**Kick-off: four-jaw air gripper for small square parts**

The machine builders we supply want a small pneumatic gripper with four jaws that centres square parts in one move, gripping from outside or inside. They will bolt it into their own handling machines and make their own jaws. Their mounting plates and jaws already exist, so those faces are fixed.

**Performance**
- Parts up to 0.4 kg.
- 2 mm of travel per jaw, 120 cycles a minute, all shift.
- At 0.5 MPa, 20 mm above the jaw seats, each jaw gives 21 N opening and 19 N closing.
- Supply 0.2 to 0.6 MPa, filtered, without oil.
- The centre repeats within 0.02 mm.
- Dry indoor machines with some dust.

**Size**
- At most 32 mm high and 55 mm across with the jaw carriers fully out, without jaws.
- At most 125 g, because it rides on fast arms.

**Fixed interfaces**
- Mounting plate: a 21 mm spigot, 1.2 mm high; a 2 mm pin 16 mm from the centre, in line with a jaw; two opposite screws on a 34 mm circle, 57 degrees anticlockwise from the pin seen from the jaw side. The screws are M4 from behind or M3 from the jaw side.
- Each jaw: two M3 screws 7.7 mm apart in the direction of travel, with a 2 mm cross key midway.
- Air: two M5 ports in the side.
- Room for two round 4 mm magnetic switches that report both end positions.

**Business**
- 2,000 a year, at a works cost of 110 euros or less.
- We are a precision machining shop. This volume will not pay for casting or moulding dies, and one fitter assembles each gripper at a bench with hand tools.

# The design

**What the jaws ask for**

Four jaws closing with 19 N each press on the part with 76 N. At a friction of 0.15 that holds 11 N, nearly three times the 3.9 N weight of a 0.4 kg part. At 0.5 MPa that leaves 11.4 / 0.4 − 9.8 = 18.7 m/s² for the arm's upward acceleration; the hard part is delivering the force 20 mm above the seats, where it tries to tip each finger in its guide.

The worst case is a part that only one pair of jaws touches. That pair then takes the whole thrust at 0.6 MPa. At 120 cycles a minute this is a fatigue load.

**One drive for four jaws**

Four small radial cylinders would be flat, but nothing ties them together, so they would not centre. One piston with four bell cranks does centre. It needs four levers and four pins, and each finger picks up the play of three joints: the pivot and both ends of its lever. The cost limit and the 0.02 mm repeatability both speak against that.

I choose one piston on the axis, carrying a one-piece cam with four sloping T-hooks. Each hook runs in a sloping slot in its finger, pushes it out as the cam rises and pulls it in as the cam falls. The fingers also keep the cam from turning.

**Slope and bore**

At 45 degrees, a millimetre of lift gives a millimetre of finger travel. I set the lift at 2.2 mm, so that play cannot eat into the 2 mm stroke. At 60 degrees to the axis the lift shrinks, but each finger gets only 35.5 / 1.73 = 20.5 N before any friction, which is too little. At 30 degrees the force rises, but the lift becomes 3.8 mm and the gripper grows.

With a 20 mm bore, opening works out as follows:
- Thrust at 0.5 MPa: 314 mm² × 0.5 = 157 N.
- Less an assumed 15 N of seal drag, shared by four: 35.5 N.
- Through a greased wedge with friction 0.1: 35.5 × 0.9 / 1.1 = 29 N.
- Guide friction under the tipping moment takes about 8 N, leaving 20 to 21 N.

Closing loses the area of the 7 mm rod. Its thrust is 138 N, or 25.2 N per finger past the wedge. The guide takes only about 5.7 N, as the sole bears further out than the eased top, so about 19.5 N should reach the jaw. A 16 mm bore would give (101 − 15) / 4 × 0.82 = 17.6 N before guide friction, so it fails.

**Cylinder and cam inside 32 mm**

From the base upward come the cap, the piston, a dividing wall that guides the rod, then cam and fingers. The guide is a collar 11.4 mm in diameter, standing in a ring-shaped well. The piston has a cup that swallows it. When open, piston and collar overlap by 3.6 mm. Stacked instead, they would bring the height from 28.3 to 31.9 mm and use up all but 0.1 mm of the allowance.

The cup's floor meets the collar's end as the open stop, and the piston's hub meets the cap as the closed stop. Both leave a ring of air space, so neither port drilling is shut off.

The body is aluminium 7075-T6. It holds about 21 cm³ of metal, which in steel would weigh some 165 g alone. Hard anodising makes the bore and rod guide fit to run on directly, so I save a liner and a bush.

**Guides that carry a tall jaw**

Two T-slots cross the body from side to side. Because they run right through, a broach can finish them, and two slots serve four fingers. Each is 10.4 mm wide and 4.2 mm high, with a 5.2 mm neck opening. Fingers are ground 0.02 mm smaller in foot height and neck width, and graded to their body.

With one pair gripping at 0.6 MPa, up to 52 N acts on a jaw, about 27 mm above the hook: 1.4 N m. The slot's lips carry this. Their roots have a 0.5 mm radius, and the foot's top is eased by 0.1 mm from a radius of 16.5 mm outward, which keeps load off the thin lip ends while the fingers are closed. I estimate 60 to 90 MPa at the roots, still to be tested. The M3 screw pockets leave only 0.8 mm of wall beside two of the lips, whose stress has to be worked out before release.

**Hooks and slots**

Fingers and cam are 16MnCr5, milled soft and case-hardened. A wheel cannot reach the undercut faces that pull the finger in, so those stay as milled and become the datum. A narrow rib on each hook's back, and its track in the finger, are ground from them. This sets 0.04 mm of play square to the slope.

The cam is turned first, then milled to a cross, then each hook is cut on an indexer. Moulded metal fingers are out: 8,000 a year will not pay for their die.

**Air, seals and switches**

The M5 ports sit 20 degrees to either side of one finger, at heights of 6.1 and 14.8 mm, each near its own chamber. The lower one opens the jaws and the upper one closes them.

All four seals are stock nitrile O-rings, squeezed 13 per cent where they slide and 20 per cent where they do not. The piston's seal is 20.4 mm across in its groove, before the bore squeezes it. It passes the lower drilling in a 20.6 mm entry, then a shallow cone leads it into the bore.

The body starts as a slice of extrusion that already carries both switch grooves. A split ring of rubber-bonded NdFeB winds into a groove in the piston. I expect about 6 mT at a switch. There are no cables inside; tubes, valves and flow controls belong to the machine.

The 21 mm recess that takes the customer's spigot also seats the turned aluminium cap, held by a DIN 472 ring. Air pushes on that ring with 346 mm² × 0.6 = 208 N. A laser-cut stainless plate covers the cam, notched round the fingers.

**Assembly and service**

1. Grease the guides and fit the rod seal.
2. Slide in the fingers and leave them 4 mm out from closed.
3. Push the cam straight down; its hooks find the slots and draw all four fingers in.
4. With the fingers half open, fit the cover plate and its two M2 screws.
5. From the base, fit the piston with its seal, magnet and bolt O-ring, then the M3 bolt, cap and retaining ring.

Before any service, shut off the supply and open both hand vents: the check valves keep air in the gripper, which could throw out the cap once its ring is off. The piston seal is reached from the base with the gripper off its plate. The rod seal needs the cam out.

**Check against the brief**

- Centring, inside and outside grip: met; one cam drives all four fingers both ways.
- 0.4 kg: met at 0.5 MPa with the arm still, where the calculated grip holds nearly three times the weight at friction 0.15. The buyer must say whether the arms stay under 18.7 m/s². Missed at 0.2 MPa: each jaw then gives about 19.5 × (55 − 15) / (138 − 15) = 6.3 N, and the four hold 3.8 N, just under the weight. The 0.5 MPa grip would take 138 / 0.2 = 690 mm² of piston, twice what the 21 mm recess passes. So a pressure switch must hold the arm still below 0.5 MPa; can the buyer accept that for 0.4 kg parts?
- 2 mm per jaw: met; 2.2 mm of wedge travel, less 0.06 mm of hook play and 0.05 mm of tilt, leaves 2.09 mm.
- 21 N opening, 19 N closing: to be tested. The estimates are 20 to 21 N and 19.5 N, with no real margin on closing and up to 1 N missing on opening. So the wedge must go to about 43 degrees: 35.5 × 0.88 = 31 N in place of 29, for 0.2 mm more lift and 7 per cent more load on the lips.
- 0.2 to 0.6 MPa: to be tested. At 0.2 MPa the closing thrust is 55 N against 15 N of assumed drag; at 0.6 MPa the lip roots decide.
- 120 cycles a minute: to be tested. At 40 mm/s a stroke takes 0.055 s.
- 0.02 mm repeatability: to be tested.
- Height: met, 28.3 mm of 32.
- Width: met, 47.4 mm of 55 at the end of the wedge's travel.
- Mass: met, under 110 g of 125: 59 g of body and about 46 g of other pieces.
- Mounting, jaw and port interfaces: met. The 21 mm recess is 1.5 mm deep below the ring; the 2 mm pin hole is 16 mm out, the M4/M3 holes 57 degrees from it on 34 mm; the jaw's M3 threads are 7.7 mm apart round a 2 mm slot; both ports are M5.
- One fitter, hand tools: met with a screwdriver, a hex key and ring pliers.
- Switch sensing: to be tested.
- Oil-free air, dry and dusty surroundings: grease and the cover plate serve this, but open fingers uncover up to 2 mm of each notch and the slides have no wipers, so dust life is to be tested.
- 110 euros: not costed; machining times and bought parts have to be priced before release. The through slots, one-piece cam, identical fingers, stock seals and missing bushes serve it.

I accept one weak spot. Close fits need fingers graded to each body, which costs bench time. Two others could drop a part:
- The lip roots see up to 90 MPa, by my estimate, when one pair grips at full pressure. 6061-T6, with a fatigue strength near 97 MPa, would leave them almost no margin, so the body is 7075-T6, with about 160. It costs more, and the anodised lips still need a fatigue test.
- With no spring or brake, losing air releases the part. So the gripper's instructions require a pilot-operated check valve with a hand vent in the machine's tube to each port, close to the gripper; this adds cost and mass to the arm, and how long the trapped air grips has to be tested.

The model that follows lacks two things, which hold up its release:
- pressure switch, with the buyer's answer
- wedge of about 43 degrees

design.py (build123d, millimetres) builds the pieces and their assembly, and ends with product, the parts list, where each made piece names the folder of its shop programs. Its other words: bodies: what moves as one, the first standing still; joints: a tree, each at 0 in the pose drawn; flexible: thin and springy; stops: copies that meet at the end of a range; loops: pins that close a linkage; order: each copy with the way it comes from, and how far; show: about six seconds of the product at work; stands: false if it is held, hung or bolted down; mounted: what a wall, door or bench holds; along: threaded on before the wire is fixed; carries: the load of its use; yearly: how many are made in a year; spec: the ratings, loads, sizes and flows of such a product; aside: pushed off its place meanwhile; drives: what moves each axis; tools: tool points with their payload.

FILE: design.py
"""Four-jaw pneumatic centring gripper: one piston lifts a wedge cam, whose hooks slide four fingers in T-slots."""
from math import cos, radians, sin, tan

from build123d import *


# Drive
BORE = 20
STROKE = 2  # of each finger, 4 across a pair
WEDGE = 45  # hooks to the axis
ROD_D = 7
ROD_PLAY = 0.01  # comes off the ground rod, which sets the gripping centre; its guide is lapped to it
SLIDE_PLAY = 0.02  # comes off the ground fingers, which are graded to their body in steps of 0.01
HOOK_PLAY = 0.04  # comes off the ground hooks, square to their slope
OVERTRAVEL = 0.2  # covers what the play takes from a loaded jaw
LIFT = round((STROKE + OVERTRAVEL) / tan(radians(WEDGE)), 1)
LEAD_IN = 0.3
EDGE = 0.2
DRILL_POINT = 140
FINGER_ANGLES = (0, 90, 180, 270)

# Body, outside
BODY_D, BODY_H = 40, 26.5
CROWN_D, CROWN_ANGLE = 35.5, 30  # the broad chamfer at the finger end
CROWN_Z = BODY_H - (BODY_D - CROWN_D) / 2 * tan(radians(CROWN_ANGLE))
SWITCH_ANGLES = (-90 - 34.5, -90 + 34.5)
SWITCH_HALF = ((15, 2.1), (17.7, 2.1), (18.1, 1.8), (18.8, 1.8), (21, 2.2))  # for a round 4 mm switch; radius and half width of floor, lip and mouth
MOUNT_PCD, MOUNT_ANGLE = 34, -33
MOUNT_HOLE, MOUNT_POCKET, MOUNT_SEAT_Z, MOUNT_FILLET = 3.4, 6.5, 21, 0.5  # for ISO 4762 M3 screws from the finger end
MOUNT_THREAD, MOUNT_PITCH, MOUNT_THREAD_DEPTH = 4, 0.7, 8  # M4 from the base
PIN_D, PIN_DEPTH, PIN_DRILLED, PIN_AT = 2, 2, 2.6, (0, -16)  # 2 H9 for an ISO 2338 pin

# Body, guides
SLOT_Z, SLOT_W, SLOT_H, SLOT_R = 19.3, 10.4, 4.2, 0.5
NECK_W, GUTTER_DEPTH = 5.2, 0.4  # the neck slot runs on below the floor, and holds grease there
RECESS_D = 24.8
PLATE_T = 0.8
PLATE_Z = BODY_H - PLATE_T
SCREW_PCD, SCREW_ANGLE = 19.3, -45
SCREW_D, SCREW_PITCH, SCREW_TAPPED, SCREW_DRILLED = 2, 0.4, 4.9, 5.7  # M2
SCREW_RELIEF = 3  # countersink that clears the cone of the screw's head
POCKET_Z, POCKET_D = 18.7, 13  # the cam's room
POCKET_L, POCKET_W, POCKET_R = 23, 7, 2.2  # its four arms

# Body, cylinder
MOUTH_D, MOUTH_Z = 21, 5  # 21 H9 centring recess and seat of the cap
RING_Z, RING_GROOVE_D, RING_GROOVE_W = 1.5, 22, 1.1  # DIN 472 groove
ENTRY_D, ENTRY_Z = 20.6, 6.5  # wider than the piston's seal, which passes the drilling untouched
CONE_L = 1.1  # 15 degree lead-in from there to the bore, ISO 3601-2
BORE_Z, GUIDE_D = 12.4, 11.4  # end of the bore, and of the collar that guides the rod
WELL_D, WELL_Z = 19.6, 16.4  # room round that collar for the piston's skirt
SEAL_CORD, SEAL_GROOVE_W = 1.5, 1.9  # piston and rod seals
ROD_GROOVE_D, ROD_SEAL_Z = 9.6, 15.7
OPEN_PORT, CLOSE_PORT = (110, 6.1, 5.85), (70, 14.8, 15.8)  # angle, height, height of the drilling
PORT_THREAD, PORT_PITCH, PORT_TAPPED, PORT_DRILLED = 5, 0.8, 5, 6.3  # M5 x 0.8 air ports
PORT_FACE_D, PORT_FACE_R = 8, 19.5  # spot face for the gasket of an M5 fitting
DRILLING_D = 1

# Finger: x = 0 in the cross slot, z = 0 on the sole
FINGER_R, FINGER_L = 14.75, 13.5  # closed
FINGER_Z = SLOT_Z + SLIDE_PLAY / 2
FINGER_H = 9
FOOT_W, FOOT_H = 10.2, SLOT_H - SLIDE_PLAY
FINGER_W = NECK_W - SLIDE_PLAY
CORNER_R, FOOT_EDGE = 0.3, 0.4
RELIEF_DEPTH, RELIEF_H = 0.2, 0.5  # run-out for the grinding wheel at the neck's root
EASE_X, EASE = 16.5 - FINGER_R, 0.1  # the foot's top is eased from here outward, to keep its load off the thin ends of the lips
KEY_W, KEY_DEPTH = 2, 1.3  # 2 H9 cross slot that locates a jaw
JAW_THREAD, JAW_PITCH, JAW_SPACING = 3, 0.5, 7.7  # M3
JAW_TAPPED, JAW_DRILLED = 4.5, 5.3
NOSE_X = 5.4 - FINGER_R  # inner end of the foot
LEDGE_X, LEDGE_H = 7.3 - FINGER_R, 6.1  # the neck runs on under the end plate, and lets the cam's tip past when spread
OVERHANG, OVERHANG_H = 0.6, 1.3  # the inner pad reaches over the end plate's edge

# Wedge: heights are square to the slope, from the face of the finger's lips
HOOK_R, HOOK_Z = 5.7, 23.5  # a point on that face
CHANNEL_W, CHANNEL_H = 6.3, 1.3
THROAT_W, LIP_T = 3.4, 1.4
TRACK_W, TRACK_DEPTH = 3.3, 0.08  # ground into the slot's floor after hardening, which sets the play
WING_W, WEB_W, WEB_H = 5.9, 3.1, 1.6
RIB_W, RIB_H = 2.9, 0.2  # the hook's ground back runs in that track; the gaps beside it hold grease
TAPER_AT, TAPER_L, TAPER_ANGLE = 5.2, 1.4, 25  # lead-in on the flanks of wings and web, from that point down the slope
SPREAD = 4  # with the fingers this far out, give or take 0.5, the hooks drop into their slots

# Retaining ring, cap and piston
RING_T, RING_WIDEST, RING_LUG, RING_EYE = 1, 2.4, 4.2, 2  # DIN 472 21 x 1
RING_GAP_ANGLE, RING_EYE_ANGLE = 17, 27  # as fitted
CAP_Z, CAP_D, CAP_T = RING_Z + RING_T, MOUTH_D - 0.1, 2.6
CAP_CORD, CAP_GROOVE_D, CAP_GROOVE_W = 1, 19.4, 1.3
CAP_RECESS_D, CAP_RECESS_DEPTH = 6.5, 1.6  # clears the head of the piston bolt
PISTON_Z, PISTON_D = CAP_Z + CAP_T, BORE - 0.15
HUB_D, HUB_H, LAND = 10, 1.3, 0.8  # the hub is the closed stop, and keeps the drilling open
CUP_D, CUP_Z = GUIDE_D + 0.5, BORE_Z - LIFT - PISTON_Z  # takes the collar; its floor is the open stop
SKIRT_D = WELL_D - 0.4  # the piston above its seal, which carries the magnet
PISTON_GROOVE_D, PISTON_GROOVE_Z = 17.4, HUB_H + LAND
MAGNET_D, MAGNET_BORE, MAGNET_T, MAGNET_SLIT = 19, 13.5, 3, 0.4  # split, to wind into its groove
MAGNET_GROOVE_Z, MAGNET_GROOVE_W = PISTON_GROOVE_Z + SEAL_GROOVE_W + LAND, MAGNET_T + 0.1
PISTON_H = MAGNET_GROOVE_Z + MAGNET_GROOVE_W + LAND
BOLT_D, BOLT_PITCH, BOLT_L, BOLT_HEAD_D, BOLT_KEY = 3, 0.5, 8, 5.5, 2.5  # ISO 4762 M3 x 8
BOLT_HOLE, BOLT_POCKET, BOLT_SEAT_Z = 3.2, 6, 1.6
SOCKET_D, SOCKET_Z = ROD_D + 0.04, CUP_Z - 1.6  # the rod's pilot, with room for the coat
BOLT_CORD, GLAND_D, GLAND_DEPTH = 1, 5.5, 0.8

# Cam: z = 0 at the end of its rod
CAM_Z = PISTON_Z + SOCKET_Z
CAM_GAP, ROOT_R = 0.3, 0.5  # under the head when closed, and the rod's fillet
ROD_TIP_D, ROD_TIP_L = 6.4, 0.7  # lead-in for the rod seal
ROD_L = POCKET_Z + CAM_GAP - CAM_Z
CAM_TOP = 23.2  # closed
CAM_H = CAM_TOP - CAM_Z
CAM_D, CAM_BEVEL, CAM_FILLET = 22, 0.7, 2.5
CAM_TAPPED, CAM_DRILLED = 7, 8

# End plate and its screws
PLATE_D = RECESS_D - 0.3
NOTCH_W, NOTCH_R = NECK_W + 0.5, FINGER_R - FINGER_L / 2 + EDGE  # round the fingers' necks; it ends under the closed pads
PLATE_SINK, SCREW_HEAD_D = 3.7, 3.5
PLATE_HOLE, SCREW_L = 2.6, 5
CROSS_L, CROSS_W, CROSS_DEPTH = 2.2, 0.5, 1.1

ON_FLOOR = (Align.CENTER, Align.CENTER, Align.MIN)
FROM_BELOW, FROM_ABOVE = (Align.CENTER, Align.MIN), (Align.CENTER, Align.MAX)


def polar(radius, angle):
    return radius * cos(radians(angle)), radius * sin(radians(angle))


def hook_plane(radius, z, angle=0):
    """Square to a hook's travel: x runs across the hook, y up and outward."""
    out, down = sin(radians(WEDGE)), cos(radians(WEDGE))
    return Plane((*polar(radius, angle), z), x_dir=(*polar(1, angle + 90), 0), z_dir=(*polar(out, angle), -down))


def port_plane(angle, z):
    """On a port's spot face, looking outward."""
    return Plane((*polar(PORT_FACE_R, angle), z), x_dir=(0, 0, 1), z_dir=(*polar(1, angle), 0))


def tapped_hole(d, pitch, tapped, drilled, point=DRILL_POINT, sink=None):
    """The room of a blind thread below z = 0: countersink, thread, tap drill and its point."""
    r, core, mouth = d / 2, (d - pitch) / 2, (sink or d + EDGE) / 2
    tip = drilled + core / tan(radians(point / 2))
    with BuildPart(mode=Mode.PRIVATE) as hole:
        with BuildSketch(Plane.XZ):
            Polygon((0, 0), (0, -tip), (core, -drilled), (core, -tapped), (r, -tapped), (r, r - mouth), (mouth, 0), align=None)
        revolve(axis=Axis.Z)
    return hole.part


def screw_pocket():
    """The room of a mounting screw's head above its seat at z = 0, open toward +X."""
    depth = BODY_H - MOUNT_SEAT_Z
    with BuildPart(mode=Mode.PRIVATE) as pocket:
        for z, height, taper in ((0, depth, 0), (depth - LEAD_IN, 2 * LEAD_IN, -45)):
            with BuildSketch(Plane.XY.offset(z)):
                with Locations((MOUNT_POCKET / 2, 0)):
                    SlotCenterToCenter(MOUNT_POCKET, MOUNT_POCKET)
            extrude(amount=height, taper=taper)
        fillet(pocket.edges().group_by(Axis.Z)[0], MOUNT_FILLET)
    return pocket.part


def make_body():
    mount_pocket = screw_pocket()
    screw_hole = tapped_hole(SCREW_D, SCREW_PITCH, SCREW_TAPPED, SCREW_DRILLED, sink=SCREW_RELIEF)
    port_hole = tapped_hole(PORT_THREAD, PORT_PITCH, PORT_TAPPED, PORT_DRILLED, point=180)
    outer, mouth, entry, bore, well, rod = (d / 2 for d in (BODY_D, MOUTH_D, ENTRY_D, BORE, WELL_D, ROD_D))
    with BuildPart() as body:
        # Barrel, with the cylinder, the dividing wall and the end plate's recess
        with BuildSketch(Plane.XZ):
            Polygon(
                (mouth + LEAD_IN, 0), (outer - EDGE, 0), (outer, EDGE), (outer, CROWN_Z), (CROWN_D / 2, BODY_H),
                (RECESS_D / 2, BODY_H), (RECESS_D / 2, PLATE_Z), (POCKET_D / 2, PLATE_Z), (POCKET_D / 2, POCKET_Z),
                (rod + LEAD_IN, POCKET_Z), (rod, POCKET_Z - LEAD_IN), (rod, BORE_Z), (well, BORE_Z), (bore, BORE_Z - bore + well),
                (bore, ENTRY_Z + CONE_L), (entry, ENTRY_Z), (entry, MOUTH_Z + mouth - entry), (mouth, MOUTH_Z),
                (mouth, RING_Z + RING_GROOVE_W + 2 * LEAD_IN), (mouth + LEAD_IN, RING_Z + RING_GROOVE_W),  # lead-in for the cap's O-ring
                (mouth, RING_Z + RING_GROOVE_W), (mouth, 2 * LEAD_IN), align=None)
        revolve(axis=Axis.Z)
        # Well in the dividing wall, which leaves the rod's guide standing as a collar
        with BuildSketch(Plane.XY.offset(BORE_Z)):
            Circle(well)
            Circle(GUIDE_D / 2, mode=Mode.SUBTRACT)
        extrude(amount=WELL_Z - BORE_Z, mode=Mode.SUBTRACT)
        # Grooves for the retaining ring and the rod seal
        with Locations((0, 0, RING_Z)):
            Cylinder(RING_GROOVE_D / 2, RING_GROOVE_W, align=ON_FLOOR, mode=Mode.SUBTRACT)
        with Locations((0, 0, ROD_SEAL_Z)):
            Cylinder(ROD_GROOVE_D / 2, SEAL_GROOVE_W, mode=Mode.SUBTRACT)
        # Switch grooves
        with BuildSketch():
            for angle in SWITCH_ANGLES:
                Polygon(*[(r, -w) for r, w in SWITCH_HALF], *SWITCH_HALF[::-1], rotation=angle, align=None)
        extrude(amount=BODY_H, mode=Mode.SUBTRACT)
        # Two T-slots right across, with round corners and a gutter; the lips' lower edges are broken to clear the root of a finger's neck
        for plane in (Plane.YZ, Plane.XZ):
            with BuildSketch(plane):
                with Locations((0, SLOT_Z)):
                    RectangleRounded(SLOT_W, SLOT_H, SLOT_R, align=FROM_BELOW)
                with Locations((0, SLOT_Z - GUTTER_DEPTH)):
                    Rectangle(NECK_W, BODY_H, align=FROM_BELOW)
                with Locations((0, SLOT_Z + SLOT_H)):
                    Trapezoid(NECK_W + 2 * EDGE, EDGE, 45, align=FROM_BELOW)
            extrude(amount=BODY_D, both=True, mode=Mode.SUBTRACT)
        # Room for the cam's hooks
        with BuildSketch(Plane.XY.offset(POCKET_Z)):
            RectangleRounded(POCKET_L, POCKET_W, POCKET_R)
            RectangleRounded(POCKET_W, POCKET_L, POCKET_R)
        extrude(amount=BODY_H, mode=Mode.SUBTRACT)
        # Mounting: open pockets with chamfered rims and blended floors, through holes, threads from the base
        with Locations((0, 0, MOUNT_SEAT_Z)), PolarLocations(MOUNT_PCD / 2, 2, MOUNT_ANGLE):
            add(mount_pocket, mode=Mode.SUBTRACT)
        with PolarLocations(MOUNT_PCD / 2, 2, MOUNT_ANGLE):
            Cylinder(MOUNT_HOLE / 2, BODY_H, align=ON_FLOOR, mode=Mode.SUBTRACT)
            Cylinder(MOUNT_THREAD / 2, MOUNT_THREAD_DEPTH, align=ON_FLOOR, mode=Mode.SUBTRACT)
            Cone(MOUNT_THREAD / 2 + EDGE / 2, MOUNT_THREAD / 2, EDGE / 2, align=ON_FLOOR, mode=Mode.SUBTRACT)
        # Pin hole
        with Locations(PIN_AT):
            Cylinder(PIN_D / 2, PIN_DRILLED, align=ON_FLOOR, mode=Mode.SUBTRACT)
            Cone(PIN_D / 2 + EDGE, PIN_D / 2, EDGE, align=ON_FLOOR, mode=Mode.SUBTRACT)
        # Threads for the end plate
        with Locations((0, 0, PLATE_Z)), PolarLocations(SCREW_PCD / 2, 2, SCREW_ANGLE):
            add(screw_hole, mode=Mode.SUBTRACT)
        # Air ports and their drillings
        for angle, z, drilling_z in (OPEN_PORT, CLOSE_PORT):
            with Locations(port_plane(angle, z)):
                Cylinder(PORT_FACE_D / 2, outer, align=ON_FLOOR, mode=Mode.SUBTRACT)
                add(port_hole, mode=Mode.SUBTRACT)
            with Locations(port_plane(angle, drilling_z)):
                Hole(DRILLING_D / 2, PORT_FACE_R - well + LEAD_IN)
    return body.part


def make_finger():
    jaw_hole = tapped_hole(JAW_THREAD, JAW_PITCH, JAW_TAPPED, JAW_DRILLED)
    end = FINGER_L / 2
    with BuildPart() as finger:
        # Foot, with its long edges broken and its outer end eased
        with BuildSketch():
            with Locations(((NOSE_X + end) / 2, 0)):
                RectangleRounded(end - NOSE_X, FOOT_W, CORNER_R)
        extrude(amount=FOOT_H)
        with BuildSketch(Plane.YZ) as section:
            Rectangle(FOOT_W, FOOT_H, align=FROM_BELOW)
            chamfer(section.vertices(), FOOT_EDGE)
        extrude(amount=FINGER_L, both=True, mode=Mode.INTERSECT)
        with Locations((EASE_X + end, 0, FOOT_H)), GridLocations(0, FOOT_W + FINGER_W, 1, 2):
            Box(FINGER_L, FOOT_W, 2 * EASE, mode=Mode.SUBTRACT)
        # Neck, and the ledge that runs under the end plate
        with BuildSketch(Plane.XY.offset(FOOT_H)):
            RectangleRounded(FINGER_L, FINGER_W, CORNER_R)
        extrude(amount=FINGER_H - FOOT_H)
        chamfer(finger.edges().group_by(Axis.Z)[-1], EDGE)
        with Locations((LEDGE_X / 2, 0, FOOT_H)):
            Box(-LEDGE_X, FINGER_W, LEDGE_H - FOOT_H, align=ON_FLOOR)
        with Locations((0, 0, FOOT_H)), GridLocations(0, FINGER_W, 1, 2):
            Box(2 * FINGER_L, 2 * RELIEF_DEPTH, RELIEF_H, align=ON_FLOOR, mode=Mode.SUBTRACT)
        # Groove for the end plate, under the inner pad
        with Locations((-end, 0, LEDGE_H)):
            Box(2 * OVERHANG, FOOT_W, OVERHANG_H, align=ON_FLOOR, mode=Mode.SUBTRACT)
        # Cross slot and threads for the jaw
        with BuildSketch(Plane.XZ):
            with Locations((0, FINGER_H)):
                Rectangle(KEY_W, KEY_DEPTH, align=FROM_ABOVE)
                Trapezoid(KEY_W + 2 * EDGE, EDGE, 45, rotation=180, align=FROM_BELOW)
        extrude(amount=FOOT_W, both=True, mode=Mode.SUBTRACT)
        with Locations((0, 0, FINGER_H)), GridLocations(JAW_SPACING, 0, 2, 1):
            add(jaw_hole, mode=Mode.SUBTRACT)
        # T-slot for the cam's hook, and room for its arm; the foot runs on at full height to both sides
        with BuildSketch(hook_plane(HOOK_R - FINGER_R, HOOK_Z - FINGER_Z)):
            Rectangle(CHANNEL_W, CHANNEL_H - TRACK_DEPTH, align=FROM_BELOW)
            Rectangle(TRACK_W, CHANNEL_H, align=FROM_BELOW)
            Rectangle(THROAT_W, LIP_T, align=FROM_ABOVE)
            with Locations((0, -LIP_T)):
                Rectangle(CHANNEL_W, FOOT_H, align=FROM_ABOVE)
        extrude(amount=FINGER_L, both=True, mode=Mode.SUBTRACT)
    return finger.part


def make_cam():
    bolt_hole = tapped_hole(BOLT_D, BOLT_PITCH, CAM_TAPPED, CAM_DRILLED)
    rod, rim, taper = (ROD_D - ROD_PLAY) / 2, CAM_D / 2, TAPER_L * tan(radians(TAPER_ANGLE))
    with BuildPart() as cam:
        # Rod and head
        with BuildSketch(Plane.XZ) as blank:
            Polygon((0, 0), (ROD_TIP_D / 2, 0), (rod, ROD_TIP_L), (rod, ROD_L), (rim - CAM_BEVEL, ROD_L),
                    (rim, ROD_L + CAM_BEVEL), (rim, CAM_H), (0, CAM_H), align=None)
            fillet(blank.vertices().sort_by_distance((rod, ROD_L))[0], ROOT_R)
        revolve(axis=Axis.Z)
        # The head is cut away to four arms
        with BuildSketch(Plane.XY.offset(ROD_L)):
            with GridLocations(CAM_D + WING_W, CAM_D + WING_W, 2, 2):
                RectangleRounded(CAM_D, CAM_D, CAM_FILLET)
        extrude(amount=CAM_H, mode=Mode.SUBTRACT)
        # Each arm gets a sloping back with a rib, which opens its finger, and two wings, which close it
        for angle in FINGER_ANGLES:
            hook = hook_plane(HOOK_R, HOOK_Z - CAM_Z, angle)
            with BuildSketch(hook):
                with Locations((0, CHANNEL_H - HOOK_PLAY / 2)):
                    Rectangle(CAM_D, CAM_H, align=FROM_BELOW)
                    with GridLocations(RIB_W + WING_W, 0, 2, 1):
                        Rectangle(WING_W, 2 * RIB_H)
                with Locations((0, HOOK_PLAY / 2)), GridLocations(WEB_W + WING_W, 0, 2, 1):
                    Rectangle(WING_W, WEB_H + HOOK_PLAY / 2, align=FROM_ABOVE)
            extrude(amount=CAM_D, both=True, mode=Mode.SUBTRACT)
            # Web and wings narrow toward the tip, to find the finger's slot
            for half, low, high in ((WEB_W / 2, -WEB_H, HOOK_PLAY / 2), (WING_W / 2, 0, CHANNEL_H)):
                with BuildSketch(Plane(hook.origin, x_dir=hook.z_dir, z_dir=hook.y_dir).offset(low)):
                    Polygon((TAPER_AT, half), (TAPER_AT + TAPER_L, half - taper), (TAPER_AT + TAPER_L, half), align=None)
                    mirror(about=Plane.XZ)
                extrude(amount=high - low, dir=hook.y_dir, mode=Mode.SUBTRACT)
        add(bolt_hole, rotation=(180, 0, 0), mode=Mode.SUBTRACT)
    return cam.part


def make_piston():
    rim, skirt, hub, cup, socket = (d / 2 for d in (PISTON_D, SKIRT_D, HUB_D, CUP_D, SOCKET_D))
    with BuildPart() as piston:
        # Disc with a hub below and a skirt above; inside, the cup, the rod's pilot, the O-ring's gland and the bolt's seat
        with BuildSketch(Plane.XZ):
            Polygon(
                (BOLT_POCKET / 2, 0), (hub, 0), (hub, HUB_H), (rim - LEAD_IN, HUB_H), (rim, HUB_H + LEAD_IN),
                (rim, MAGNET_GROOVE_Z - EDGE), (rim - EDGE, MAGNET_GROOVE_Z), (skirt, MAGNET_GROOVE_Z),
                (skirt, PISTON_H - LEAD_IN), (skirt - LEAD_IN, PISTON_H), (cup + LEAD_IN, PISTON_H), (cup, PISTON_H - LEAD_IN),
                (cup, CUP_Z), (socket + EDGE, CUP_Z), (socket, CUP_Z - EDGE), (socket, SOCKET_Z),
                (GLAND_D / 2, SOCKET_Z), (GLAND_D / 2, SOCKET_Z - GLAND_DEPTH), (BOLT_HOLE / 2, SOCKET_Z - GLAND_DEPTH),
                (BOLT_HOLE / 2, BOLT_SEAT_Z), (BOLT_POCKET / 2, BOLT_SEAT_Z), align=None)
            # Grooves for the seal and the magnet
            for d, z, width in ((PISTON_GROOVE_D, PISTON_GROOVE_Z, SEAL_GROOVE_W), (MAGNET_BORE, MAGNET_GROOVE_Z, MAGNET_GROOVE_W)):
                with Locations((d / 2, z)):
                    Rectangle(rim, width, align=(Align.MIN, Align.MIN), mode=Mode.SUBTRACT)
        revolve(axis=Axis.Z)
    return piston.part


def make_cap():
    with BuildPart() as cap:
        # Disc with an O-ring groove and a recess
        Cylinder(CAP_D / 2, CAP_T, align=ON_FLOOR)
        chamfer(cap.edges().filter_by(GeomType.CIRCLE), EDGE)
        with BuildSketch(Plane.XY.offset(CAP_T / 2)):
            Circle(CAP_D)
            Circle(CAP_GROOVE_D / 2, mode=Mode.SUBTRACT)
        extrude(amount=CAP_GROOVE_W / 2, both=True, mode=Mode.SUBTRACT)
        with Locations((0, 0, CAP_T)):
            Hole(CAP_RECESS_D / 2, CAP_RECESS_DEPTH)
    return cap.part


def make_end_plate():
    with BuildPart() as plate:
        with BuildSketch():
            Circle(PLATE_D / 2)
            # A notch for each finger's neck
            with PolarLocations(NOTCH_R + PLATE_D / 2, len(FINGER_ANGLES)):
                RectangleRounded(PLATE_D, NOTCH_W, CORNER_R, mode=Mode.SUBTRACT)
        extrude(amount=PLATE_T)
        with Locations((0, 0, PLATE_T)), PolarLocations(SCREW_PCD / 2, 2, SCREW_ANGLE):
            CounterSinkHole(PLATE_HOLE / 2, PLATE_SINK / 2, counter_sink_angle=90)
    return plate.part


def make_plate_screw():
    r = SCREW_D / 2
    with BuildPart(mode=Mode.PRIVATE) as cross:
        with BuildSketch():
            Rectangle(CROSS_L, CROSS_W)
            Rectangle(CROSS_W, CROSS_L)
            RegularPolygon(1.3 * CROSS_W, 4)
        extrude(amount=-CROSS_DEPTH)
        Cone(CROSS_W, CROSS_L / 2, CROSS_DEPTH, align=(Align.CENTER, Align.CENTER, Align.MAX), mode=Mode.INTERSECT)
    with BuildPart() as screw:
        with BuildSketch(Plane.XZ):
            Polygon((0, 0), (0, -SCREW_L), (r - EDGE, -SCREW_L), (r, EDGE - SCREW_L), (r, r - PLATE_SINK / 2),
                    (SCREW_HEAD_D / 2, (SCREW_HEAD_D - PLATE_SINK) / 2), (SCREW_HEAD_D / 2, 0), align=None)
        revolve(axis=Axis.Z)
        add(cross.part, mode=Mode.SUBTRACT)
    return screw.part


def make_piston_bolt():
    with BuildPart() as bolt:
        Cylinder(BOLT_HEAD_D / 2, BOLT_D, align=ON_FLOOR)
        Cylinder(BOLT_D / 2, BOLT_L, align=(Align.CENTER, Align.CENTER, Align.MAX))
        ends = bolt.edges().filter_by(GeomType.CIRCLE).sort_by(Axis.Z)
        chamfer([ends[0], ends[-1]], LEAD_IN)
        with BuildSketch(Plane.XY.offset(BOLT_D)):
            RegularPolygon(BOLT_KEY / 2, 6, major_radius=False)
        extrude(amount=-BOLT_D / 2, mode=Mode.SUBTRACT)
    return bolt.part


def make_retaining_ring():
    outer, offset, lug = RING_GROOVE_D / 2, RING_WIDEST / 4, RING_LUG / 2 - LEAD_IN
    eye_r = outer - RING_LUG + lug
    with BuildPart() as ring:
        with BuildSketch():
            Circle(outer)
            with Locations((offset, 0)):
                Circle(outer - RING_WIDEST + offset, mode=Mode.SUBTRACT)
            # Two eyes for the pliers, and the gap between them
            with Locations(polar(eye_r, RING_EYE_ANGLE), polar(eye_r, -RING_EYE_ANGLE)):
                Circle(lug)
                Circle(RING_EYE / 2, mode=Mode.SUBTRACT)
            Polygon((0, 0), polar(2 * outer, -RING_GAP_ANGLE), polar(2 * outer, RING_GAP_ANGLE), align=None, mode=Mode.SUBTRACT)
        extrude(amount=RING_T)
    return ring.part


def make_magnet():
    with BuildPart() as magnet:
        with BuildSketch():
            Circle(MAGNET_D / 2)
            Circle(MAGNET_BORE / 2, mode=Mode.SUBTRACT)
            Rectangle(MAGNET_SLIT, MAGNET_D, align=FROM_BELOW, mode=Mode.SUBTRACT)
        extrude(amount=MAGNET_T)
    return magnet.part


def o_ring(bore, cord):
    with BuildPart() as ring:
        Torus((bore + cord) / 2, cord / 2)
    return ring.part


def make_piston_seal():
    return o_ring(BORE - 2 * SEAL_CORD, SEAL_CORD)


def make_rod_seal():
    return o_ring(ROD_D, SEAL_CORD)


def make_cap_o_ring():
    return o_ring(MOUTH_D - 2 * CAP_CORD, CAP_CORD)


def make_bolt_o_ring():
    return o_ring(GLAND_D - 2 * BOLT_CORD, BOLT_CORD)


if __name__ == "__main__":
    finger, plate_screw = make_finger(), make_plate_screw()
    assembly = Compound(children=[
        Location() * make_body(),  # Body-1
        *[Location((*polar(FINGER_R, a), FINGER_Z), (0, 0, a)) * finger for a in FINGER_ANGLES],  # Finger
        Location((0, 0, PLATE_Z)) * make_end_plate(),  # End plate-1
        *[Location((*polar(SCREW_PCD / 2, SCREW_ANGLE + a), BODY_H), (0, 0, turn)) * plate_screw for a, turn in ((0, 30), (180, 60))],  # Plate screw
        Location((0, 0, CAM_Z)) * make_cam(),  # Cam-1
        Location((0, 0, ROD_SEAL_Z)) * make_rod_seal(),  # Rod seal-1
        Location((0, 0, PISTON_Z)) * make_piston(),  # Piston-1
        Location((0, 0, PISTON_Z + PISTON_GROOVE_Z + SEAL_GROOVE_W / 2)) * make_piston_seal(),  # Piston seal-1
        Location((0, 0, PISTON_Z + MAGNET_GROOVE_Z)) * make_magnet(),  # Magnet-1
        Location((0, 0, CAM_Z - GLAND_DEPTH / 2)) * make_bolt_o_ring(),  # Bolt O-ring-1
        Location((0, 0, PISTON_Z + BOLT_SEAT_Z), (180, 0, 0)) * make_piston_bolt(),  # Piston bolt-1
        Location((0, 0, CAP_Z)) * make_cap(),  # Cap-1
        Location((0, 0, CAP_Z + CAP_T / 2)) * make_cap_o_ring(),  # Cap O-ring-1
        Location((0, 0, RING_Z)) * make_retaining_ring(),  # Retaining ring-1
    ])

FINGERS = [(f"finger {k}", f"Finger-{k}", a) for k, a in enumerate(FINGER_ANGLES, 1)]
GRIP_Z = FINGER_Z + FINGER_H + 20  # the forces are rated 20 above the fingers
WEDGE_TRAVEL = round(LIFT * tan(radians(WEDGE)), 3)
UP, DOWN = [0, 0, 1], [0, 0, -1]


def opened(spread):
    """The wedge opened so far, as seen from the cam: the body sinks, and each finger slides down its hook."""
    drop = round(spread / tan(radians(WEDGE)), 3)
    return {"Body-1": [0, 0, -drop], "Rod seal-1": [0, 0, -drop], **{copy: [*polar(spread, a), -drop] for name, copy, a in FINGERS}}


product = {
    "name": "Four-jaw pneumatic centring gripper",
    "yearly": 2000,
    "pieces": {
        "Body": {"folder": "body", "material": "aluminium 7075-T6", "finish": "anodised aluminium"},
        "Finger": {"folder": "finger", "material": "case-hardening steel 16MnCr5", "finish": "blackened steel"},
        "Cam": {"folder": "cam", "material": "case-hardening steel 16MnCr5", "finish": "blackened steel"},
        "Piston": {"folder": "piston", "material": "aluminium 6061-T6", "finish": "anodised aluminium"},
        "Cap": {"folder": "cap", "material": "aluminium 6061-T6", "finish": "anodised aluminium"},
        "End plate": {"folder": "end_plate", "material": "stainless steel 304", "finish": "polished stainless steel"},
        # Both screws go in with thread locker: the plate's at 0.2 N m, the piston's at 0.6 N m.
        "Plate screw": {"bought": "cross-recessed countersunk screw M2x5, small head", "material": "steel", "finish": "zinc steel",
                        "threads": [{"male": True, "d": SCREW_D, "pitch": SCREW_PITCH, "from": [0, 0, (SCREW_D - PLATE_SINK) / 2], "to": [0, 0, -SCREW_L]}]},
        "Piston bolt": {"bought": "ISO4762 M3x8", "material": "stainless steel 304", "finish": "stainless steel"},
        "Retaining ring": {"bought": "internal retaining ring (circlip) DIN 472 21x1", "material": "spring steel", "finish": "blackened steel", "flexible": True},
        # It gives 6 mT on the axis of a switch, twice what that needs; where the switches sit, the stroke changes this by 2 mT.
        "Magnet": {"bought": "split ring magnet 19 x 13.5 x 3, rubber-bonded NdFeB, Br 0.6 T", "material": "rubber NBR", "finish": "dark brown rubber", "grams": 2.3},
        "Piston seal": {"bought": "ORING 17x1.5", "material": "rubber NBR"},
        "Rod seal": {"bought": "ORING 7x1.5", "material": "rubber NBR"},
        "Cap O-ring": {"bought": "ORING 19x1", "material": "rubber NBR"},
        "Bolt O-ring": {"bought": "ORING 3.5x1", "material": "rubber NBR"},
    },
    "bodies": {
        "body": ["Body-1"],
        "piston": ["Piston-1", "Piston seal-1", "Magnet-1", "Bolt O-ring-1", "Piston bolt-1", "Cam-1"],
        **{name: [copy] for name, copy, a in FINGERS},
    },
    "joints": [
        {"name": "piston", "type": "slide", "on": "body", "moves": "piston", "at": [0, 0, PISTON_Z + PISTON_H / 2], "axis": UP, "range": [0, LIFT]},
        *[{"name": name, "type": "slide", "on": "body", "moves": name, "at": [*polar(FINGER_R, a), SLOT_Z + SLOT_H / 2], "axis": [*polar(1, a), 0], "range": [0, WEDGE_TRAVEL]}
          for name, copy, a in FINGERS],
    ],
    "loops": [{"type": "slot", "between": [name, "piston"], "at": list(hook_plane(HOOK_R, HOOK_Z, a).from_local_coords((0, CHANNEL_H / 2, FOOT_H))),
               "axis": [*polar(1, a + 90), 0], "along": list(hook_plane(HOOK_R, HOOK_Z, a).z_dir)} for name, copy, a in FINGERS],
    "stops": [
        {"joint": "piston", "at": 0, "between": ["Piston-1", "Cap-1"]},
        {"joint": "piston", "at": LIFT, "between": ["Piston-1", "Body-1"]},
    ],
    # Supply: air at 0.2 to 0.6 MPa from the host's 5/2 valve, through a pilot-operated check valve with a hand vent in the host's tube to each port.
    # The lower port opens, the upper one closes. No electrics.
    # The speed is an estimate: the host's flow controls set it.
    "drives": [{"joint": "piston", "by": ["Body-1", "Piston-1"], "rated": 157, "peak": 188, "speed": 40}],
    "tools": [{"on": "Finger-1", "at": [FINGER_R, 0, GRIP_Z], "payload_kg": 0.4}],
    "carries": [{"on": [copy for name, copy, a in FINGERS], "newtons": 4}],
    # Grease: lithium soap NLGI 2 on a base oil that suits NBR, 0.3 g in all. The rated forces count on it (friction 0.1); the air needs no oil.
    "order": [
        {"put": ["Body-1"]},
        # Grease the bore, the rod's guide and its seal, the T-slots and each finger's wedge slot, and fill the four gutters.
        {"put": ["Rod seal-1"], "from": UP, "travel": 15},
        *[{"put": [copy], "from": [*polar(1, a), 0], "travel": 20} for name, copy, a in FINGERS],
        # The fingers are left spread, and only the greased cam is pushed, straight down. Its rod enters the guide first,
        # then its wings drop behind the fingers' lips and draw all four in.
        {"put": ["Cam-1"], "from": UP, "travel": 20, "aside": opened(SPREAD)},
        # The plate goes in with the fingers half open; closing them brings their pads over its edge.
        {"put": ["End plate-1"], "from": UP, "travel": 10, "aside": {
            "Cam-1": [0, 0, STROKE / 2 / tan(radians(WEDGE))], **{copy: [*polar(STROKE / 2, a), 0] for name, copy, a in FINGERS}}},
        {"put": ["Plate screw-1", "Plate screw-2"], "from": UP, "travel": 10},
        {"group": "piston", "steps": [
            {"put": ["Piston-1"]},
            # The magnet is opened at its slit and wound into its groove
            {"put": ["Magnet-1"], "from": UP, "travel": 8},
            # All O-rings go on greased.
            {"put": ["Piston seal-1"], "from": DOWN, "travel": 8},
            {"put": ["Bolt O-ring-1"], "from": UP, "travel": 8},
        ]},
        {"put": ["@piston"], "from": DOWN, "travel": 20},
        {"put": ["Piston bolt-1"], "from": DOWN, "travel": 20},
        {"group": "cap", "steps": [{"put": ["Cap-1"]}, {"put": ["Cap O-ring-1"], "from": UP, "travel": 5}]},
        {"put": ["@cap"], "from": DOWN, "travel": 10},
        {"put": ["Retaining ring-1"], "from": DOWN, "travel": 10},
    ],
    "show": [
        {"move": {"piston": LIFT}, "seconds": 1.2},
        {"move": {"piston": 0}, "seconds": 1.2},
        {"move": {"piston": 0}, "seconds": 0.6},
        {"move": {"piston": LIFT}, "seconds": 1.2},
        {"move": {"piston": 0}, "seconds": 1.2},
        {"move": {"piston": LIFT}, "seconds": 0.25},
        {"move": {"piston": 0}, "seconds": 0.25},
    ],
    "stands": False,
    "mounted": ["Body-1"],
    "spec": {
        "grams": 110,
        "size": [2 * FINGER_R + FINGER_L, 2 * FINGER_R + FINGER_L, FINGER_Z + FINGER_H],
        "mates": [["Body-1", "M5"], ["Body-1", "M4"], ["Body-1", f"PCD {MOUNT_PCD}"], ["Finger-1", "M3"]],
        "work": [{"drive": "piston", "by": "fluid", "out": "finger 1", "travel": STROKE, "newtons": 21 * len(FINGERS), "rated": 157}],
        # One pair gripping alone at 0.6 MPa puts up to 52 N on a jaw.
        "loads": [{"in": "Body-1", "bar": 6}, {"on": "Finger-1", "newtons": 52, "way": [-1, 0, 0], "at": [FINGER_R, 0, GRIP_Z]}],
        # Air enters and leaves each chamber by its own port; "out" is the chamber's far side
        "flows": [
            {"of": "air", "bar": 6, "in": [*polar(PORT_FACE_R - 1, OPEN_PORT[0]), OPEN_PORT[1]], "out": [*polar(8, OPEN_PORT[0] + 180), PISTON_Z + HUB_H / 2]},
            {"of": "air", "bar": 6, "in": [*polar(PORT_FACE_R - 1, CLOSE_PORT[0]), CLOSE_PORT[1]], "out": [*polar(8, CLOSE_PORT[0] + 180), WELL_Z - EDGE]},
        ],
    },
}
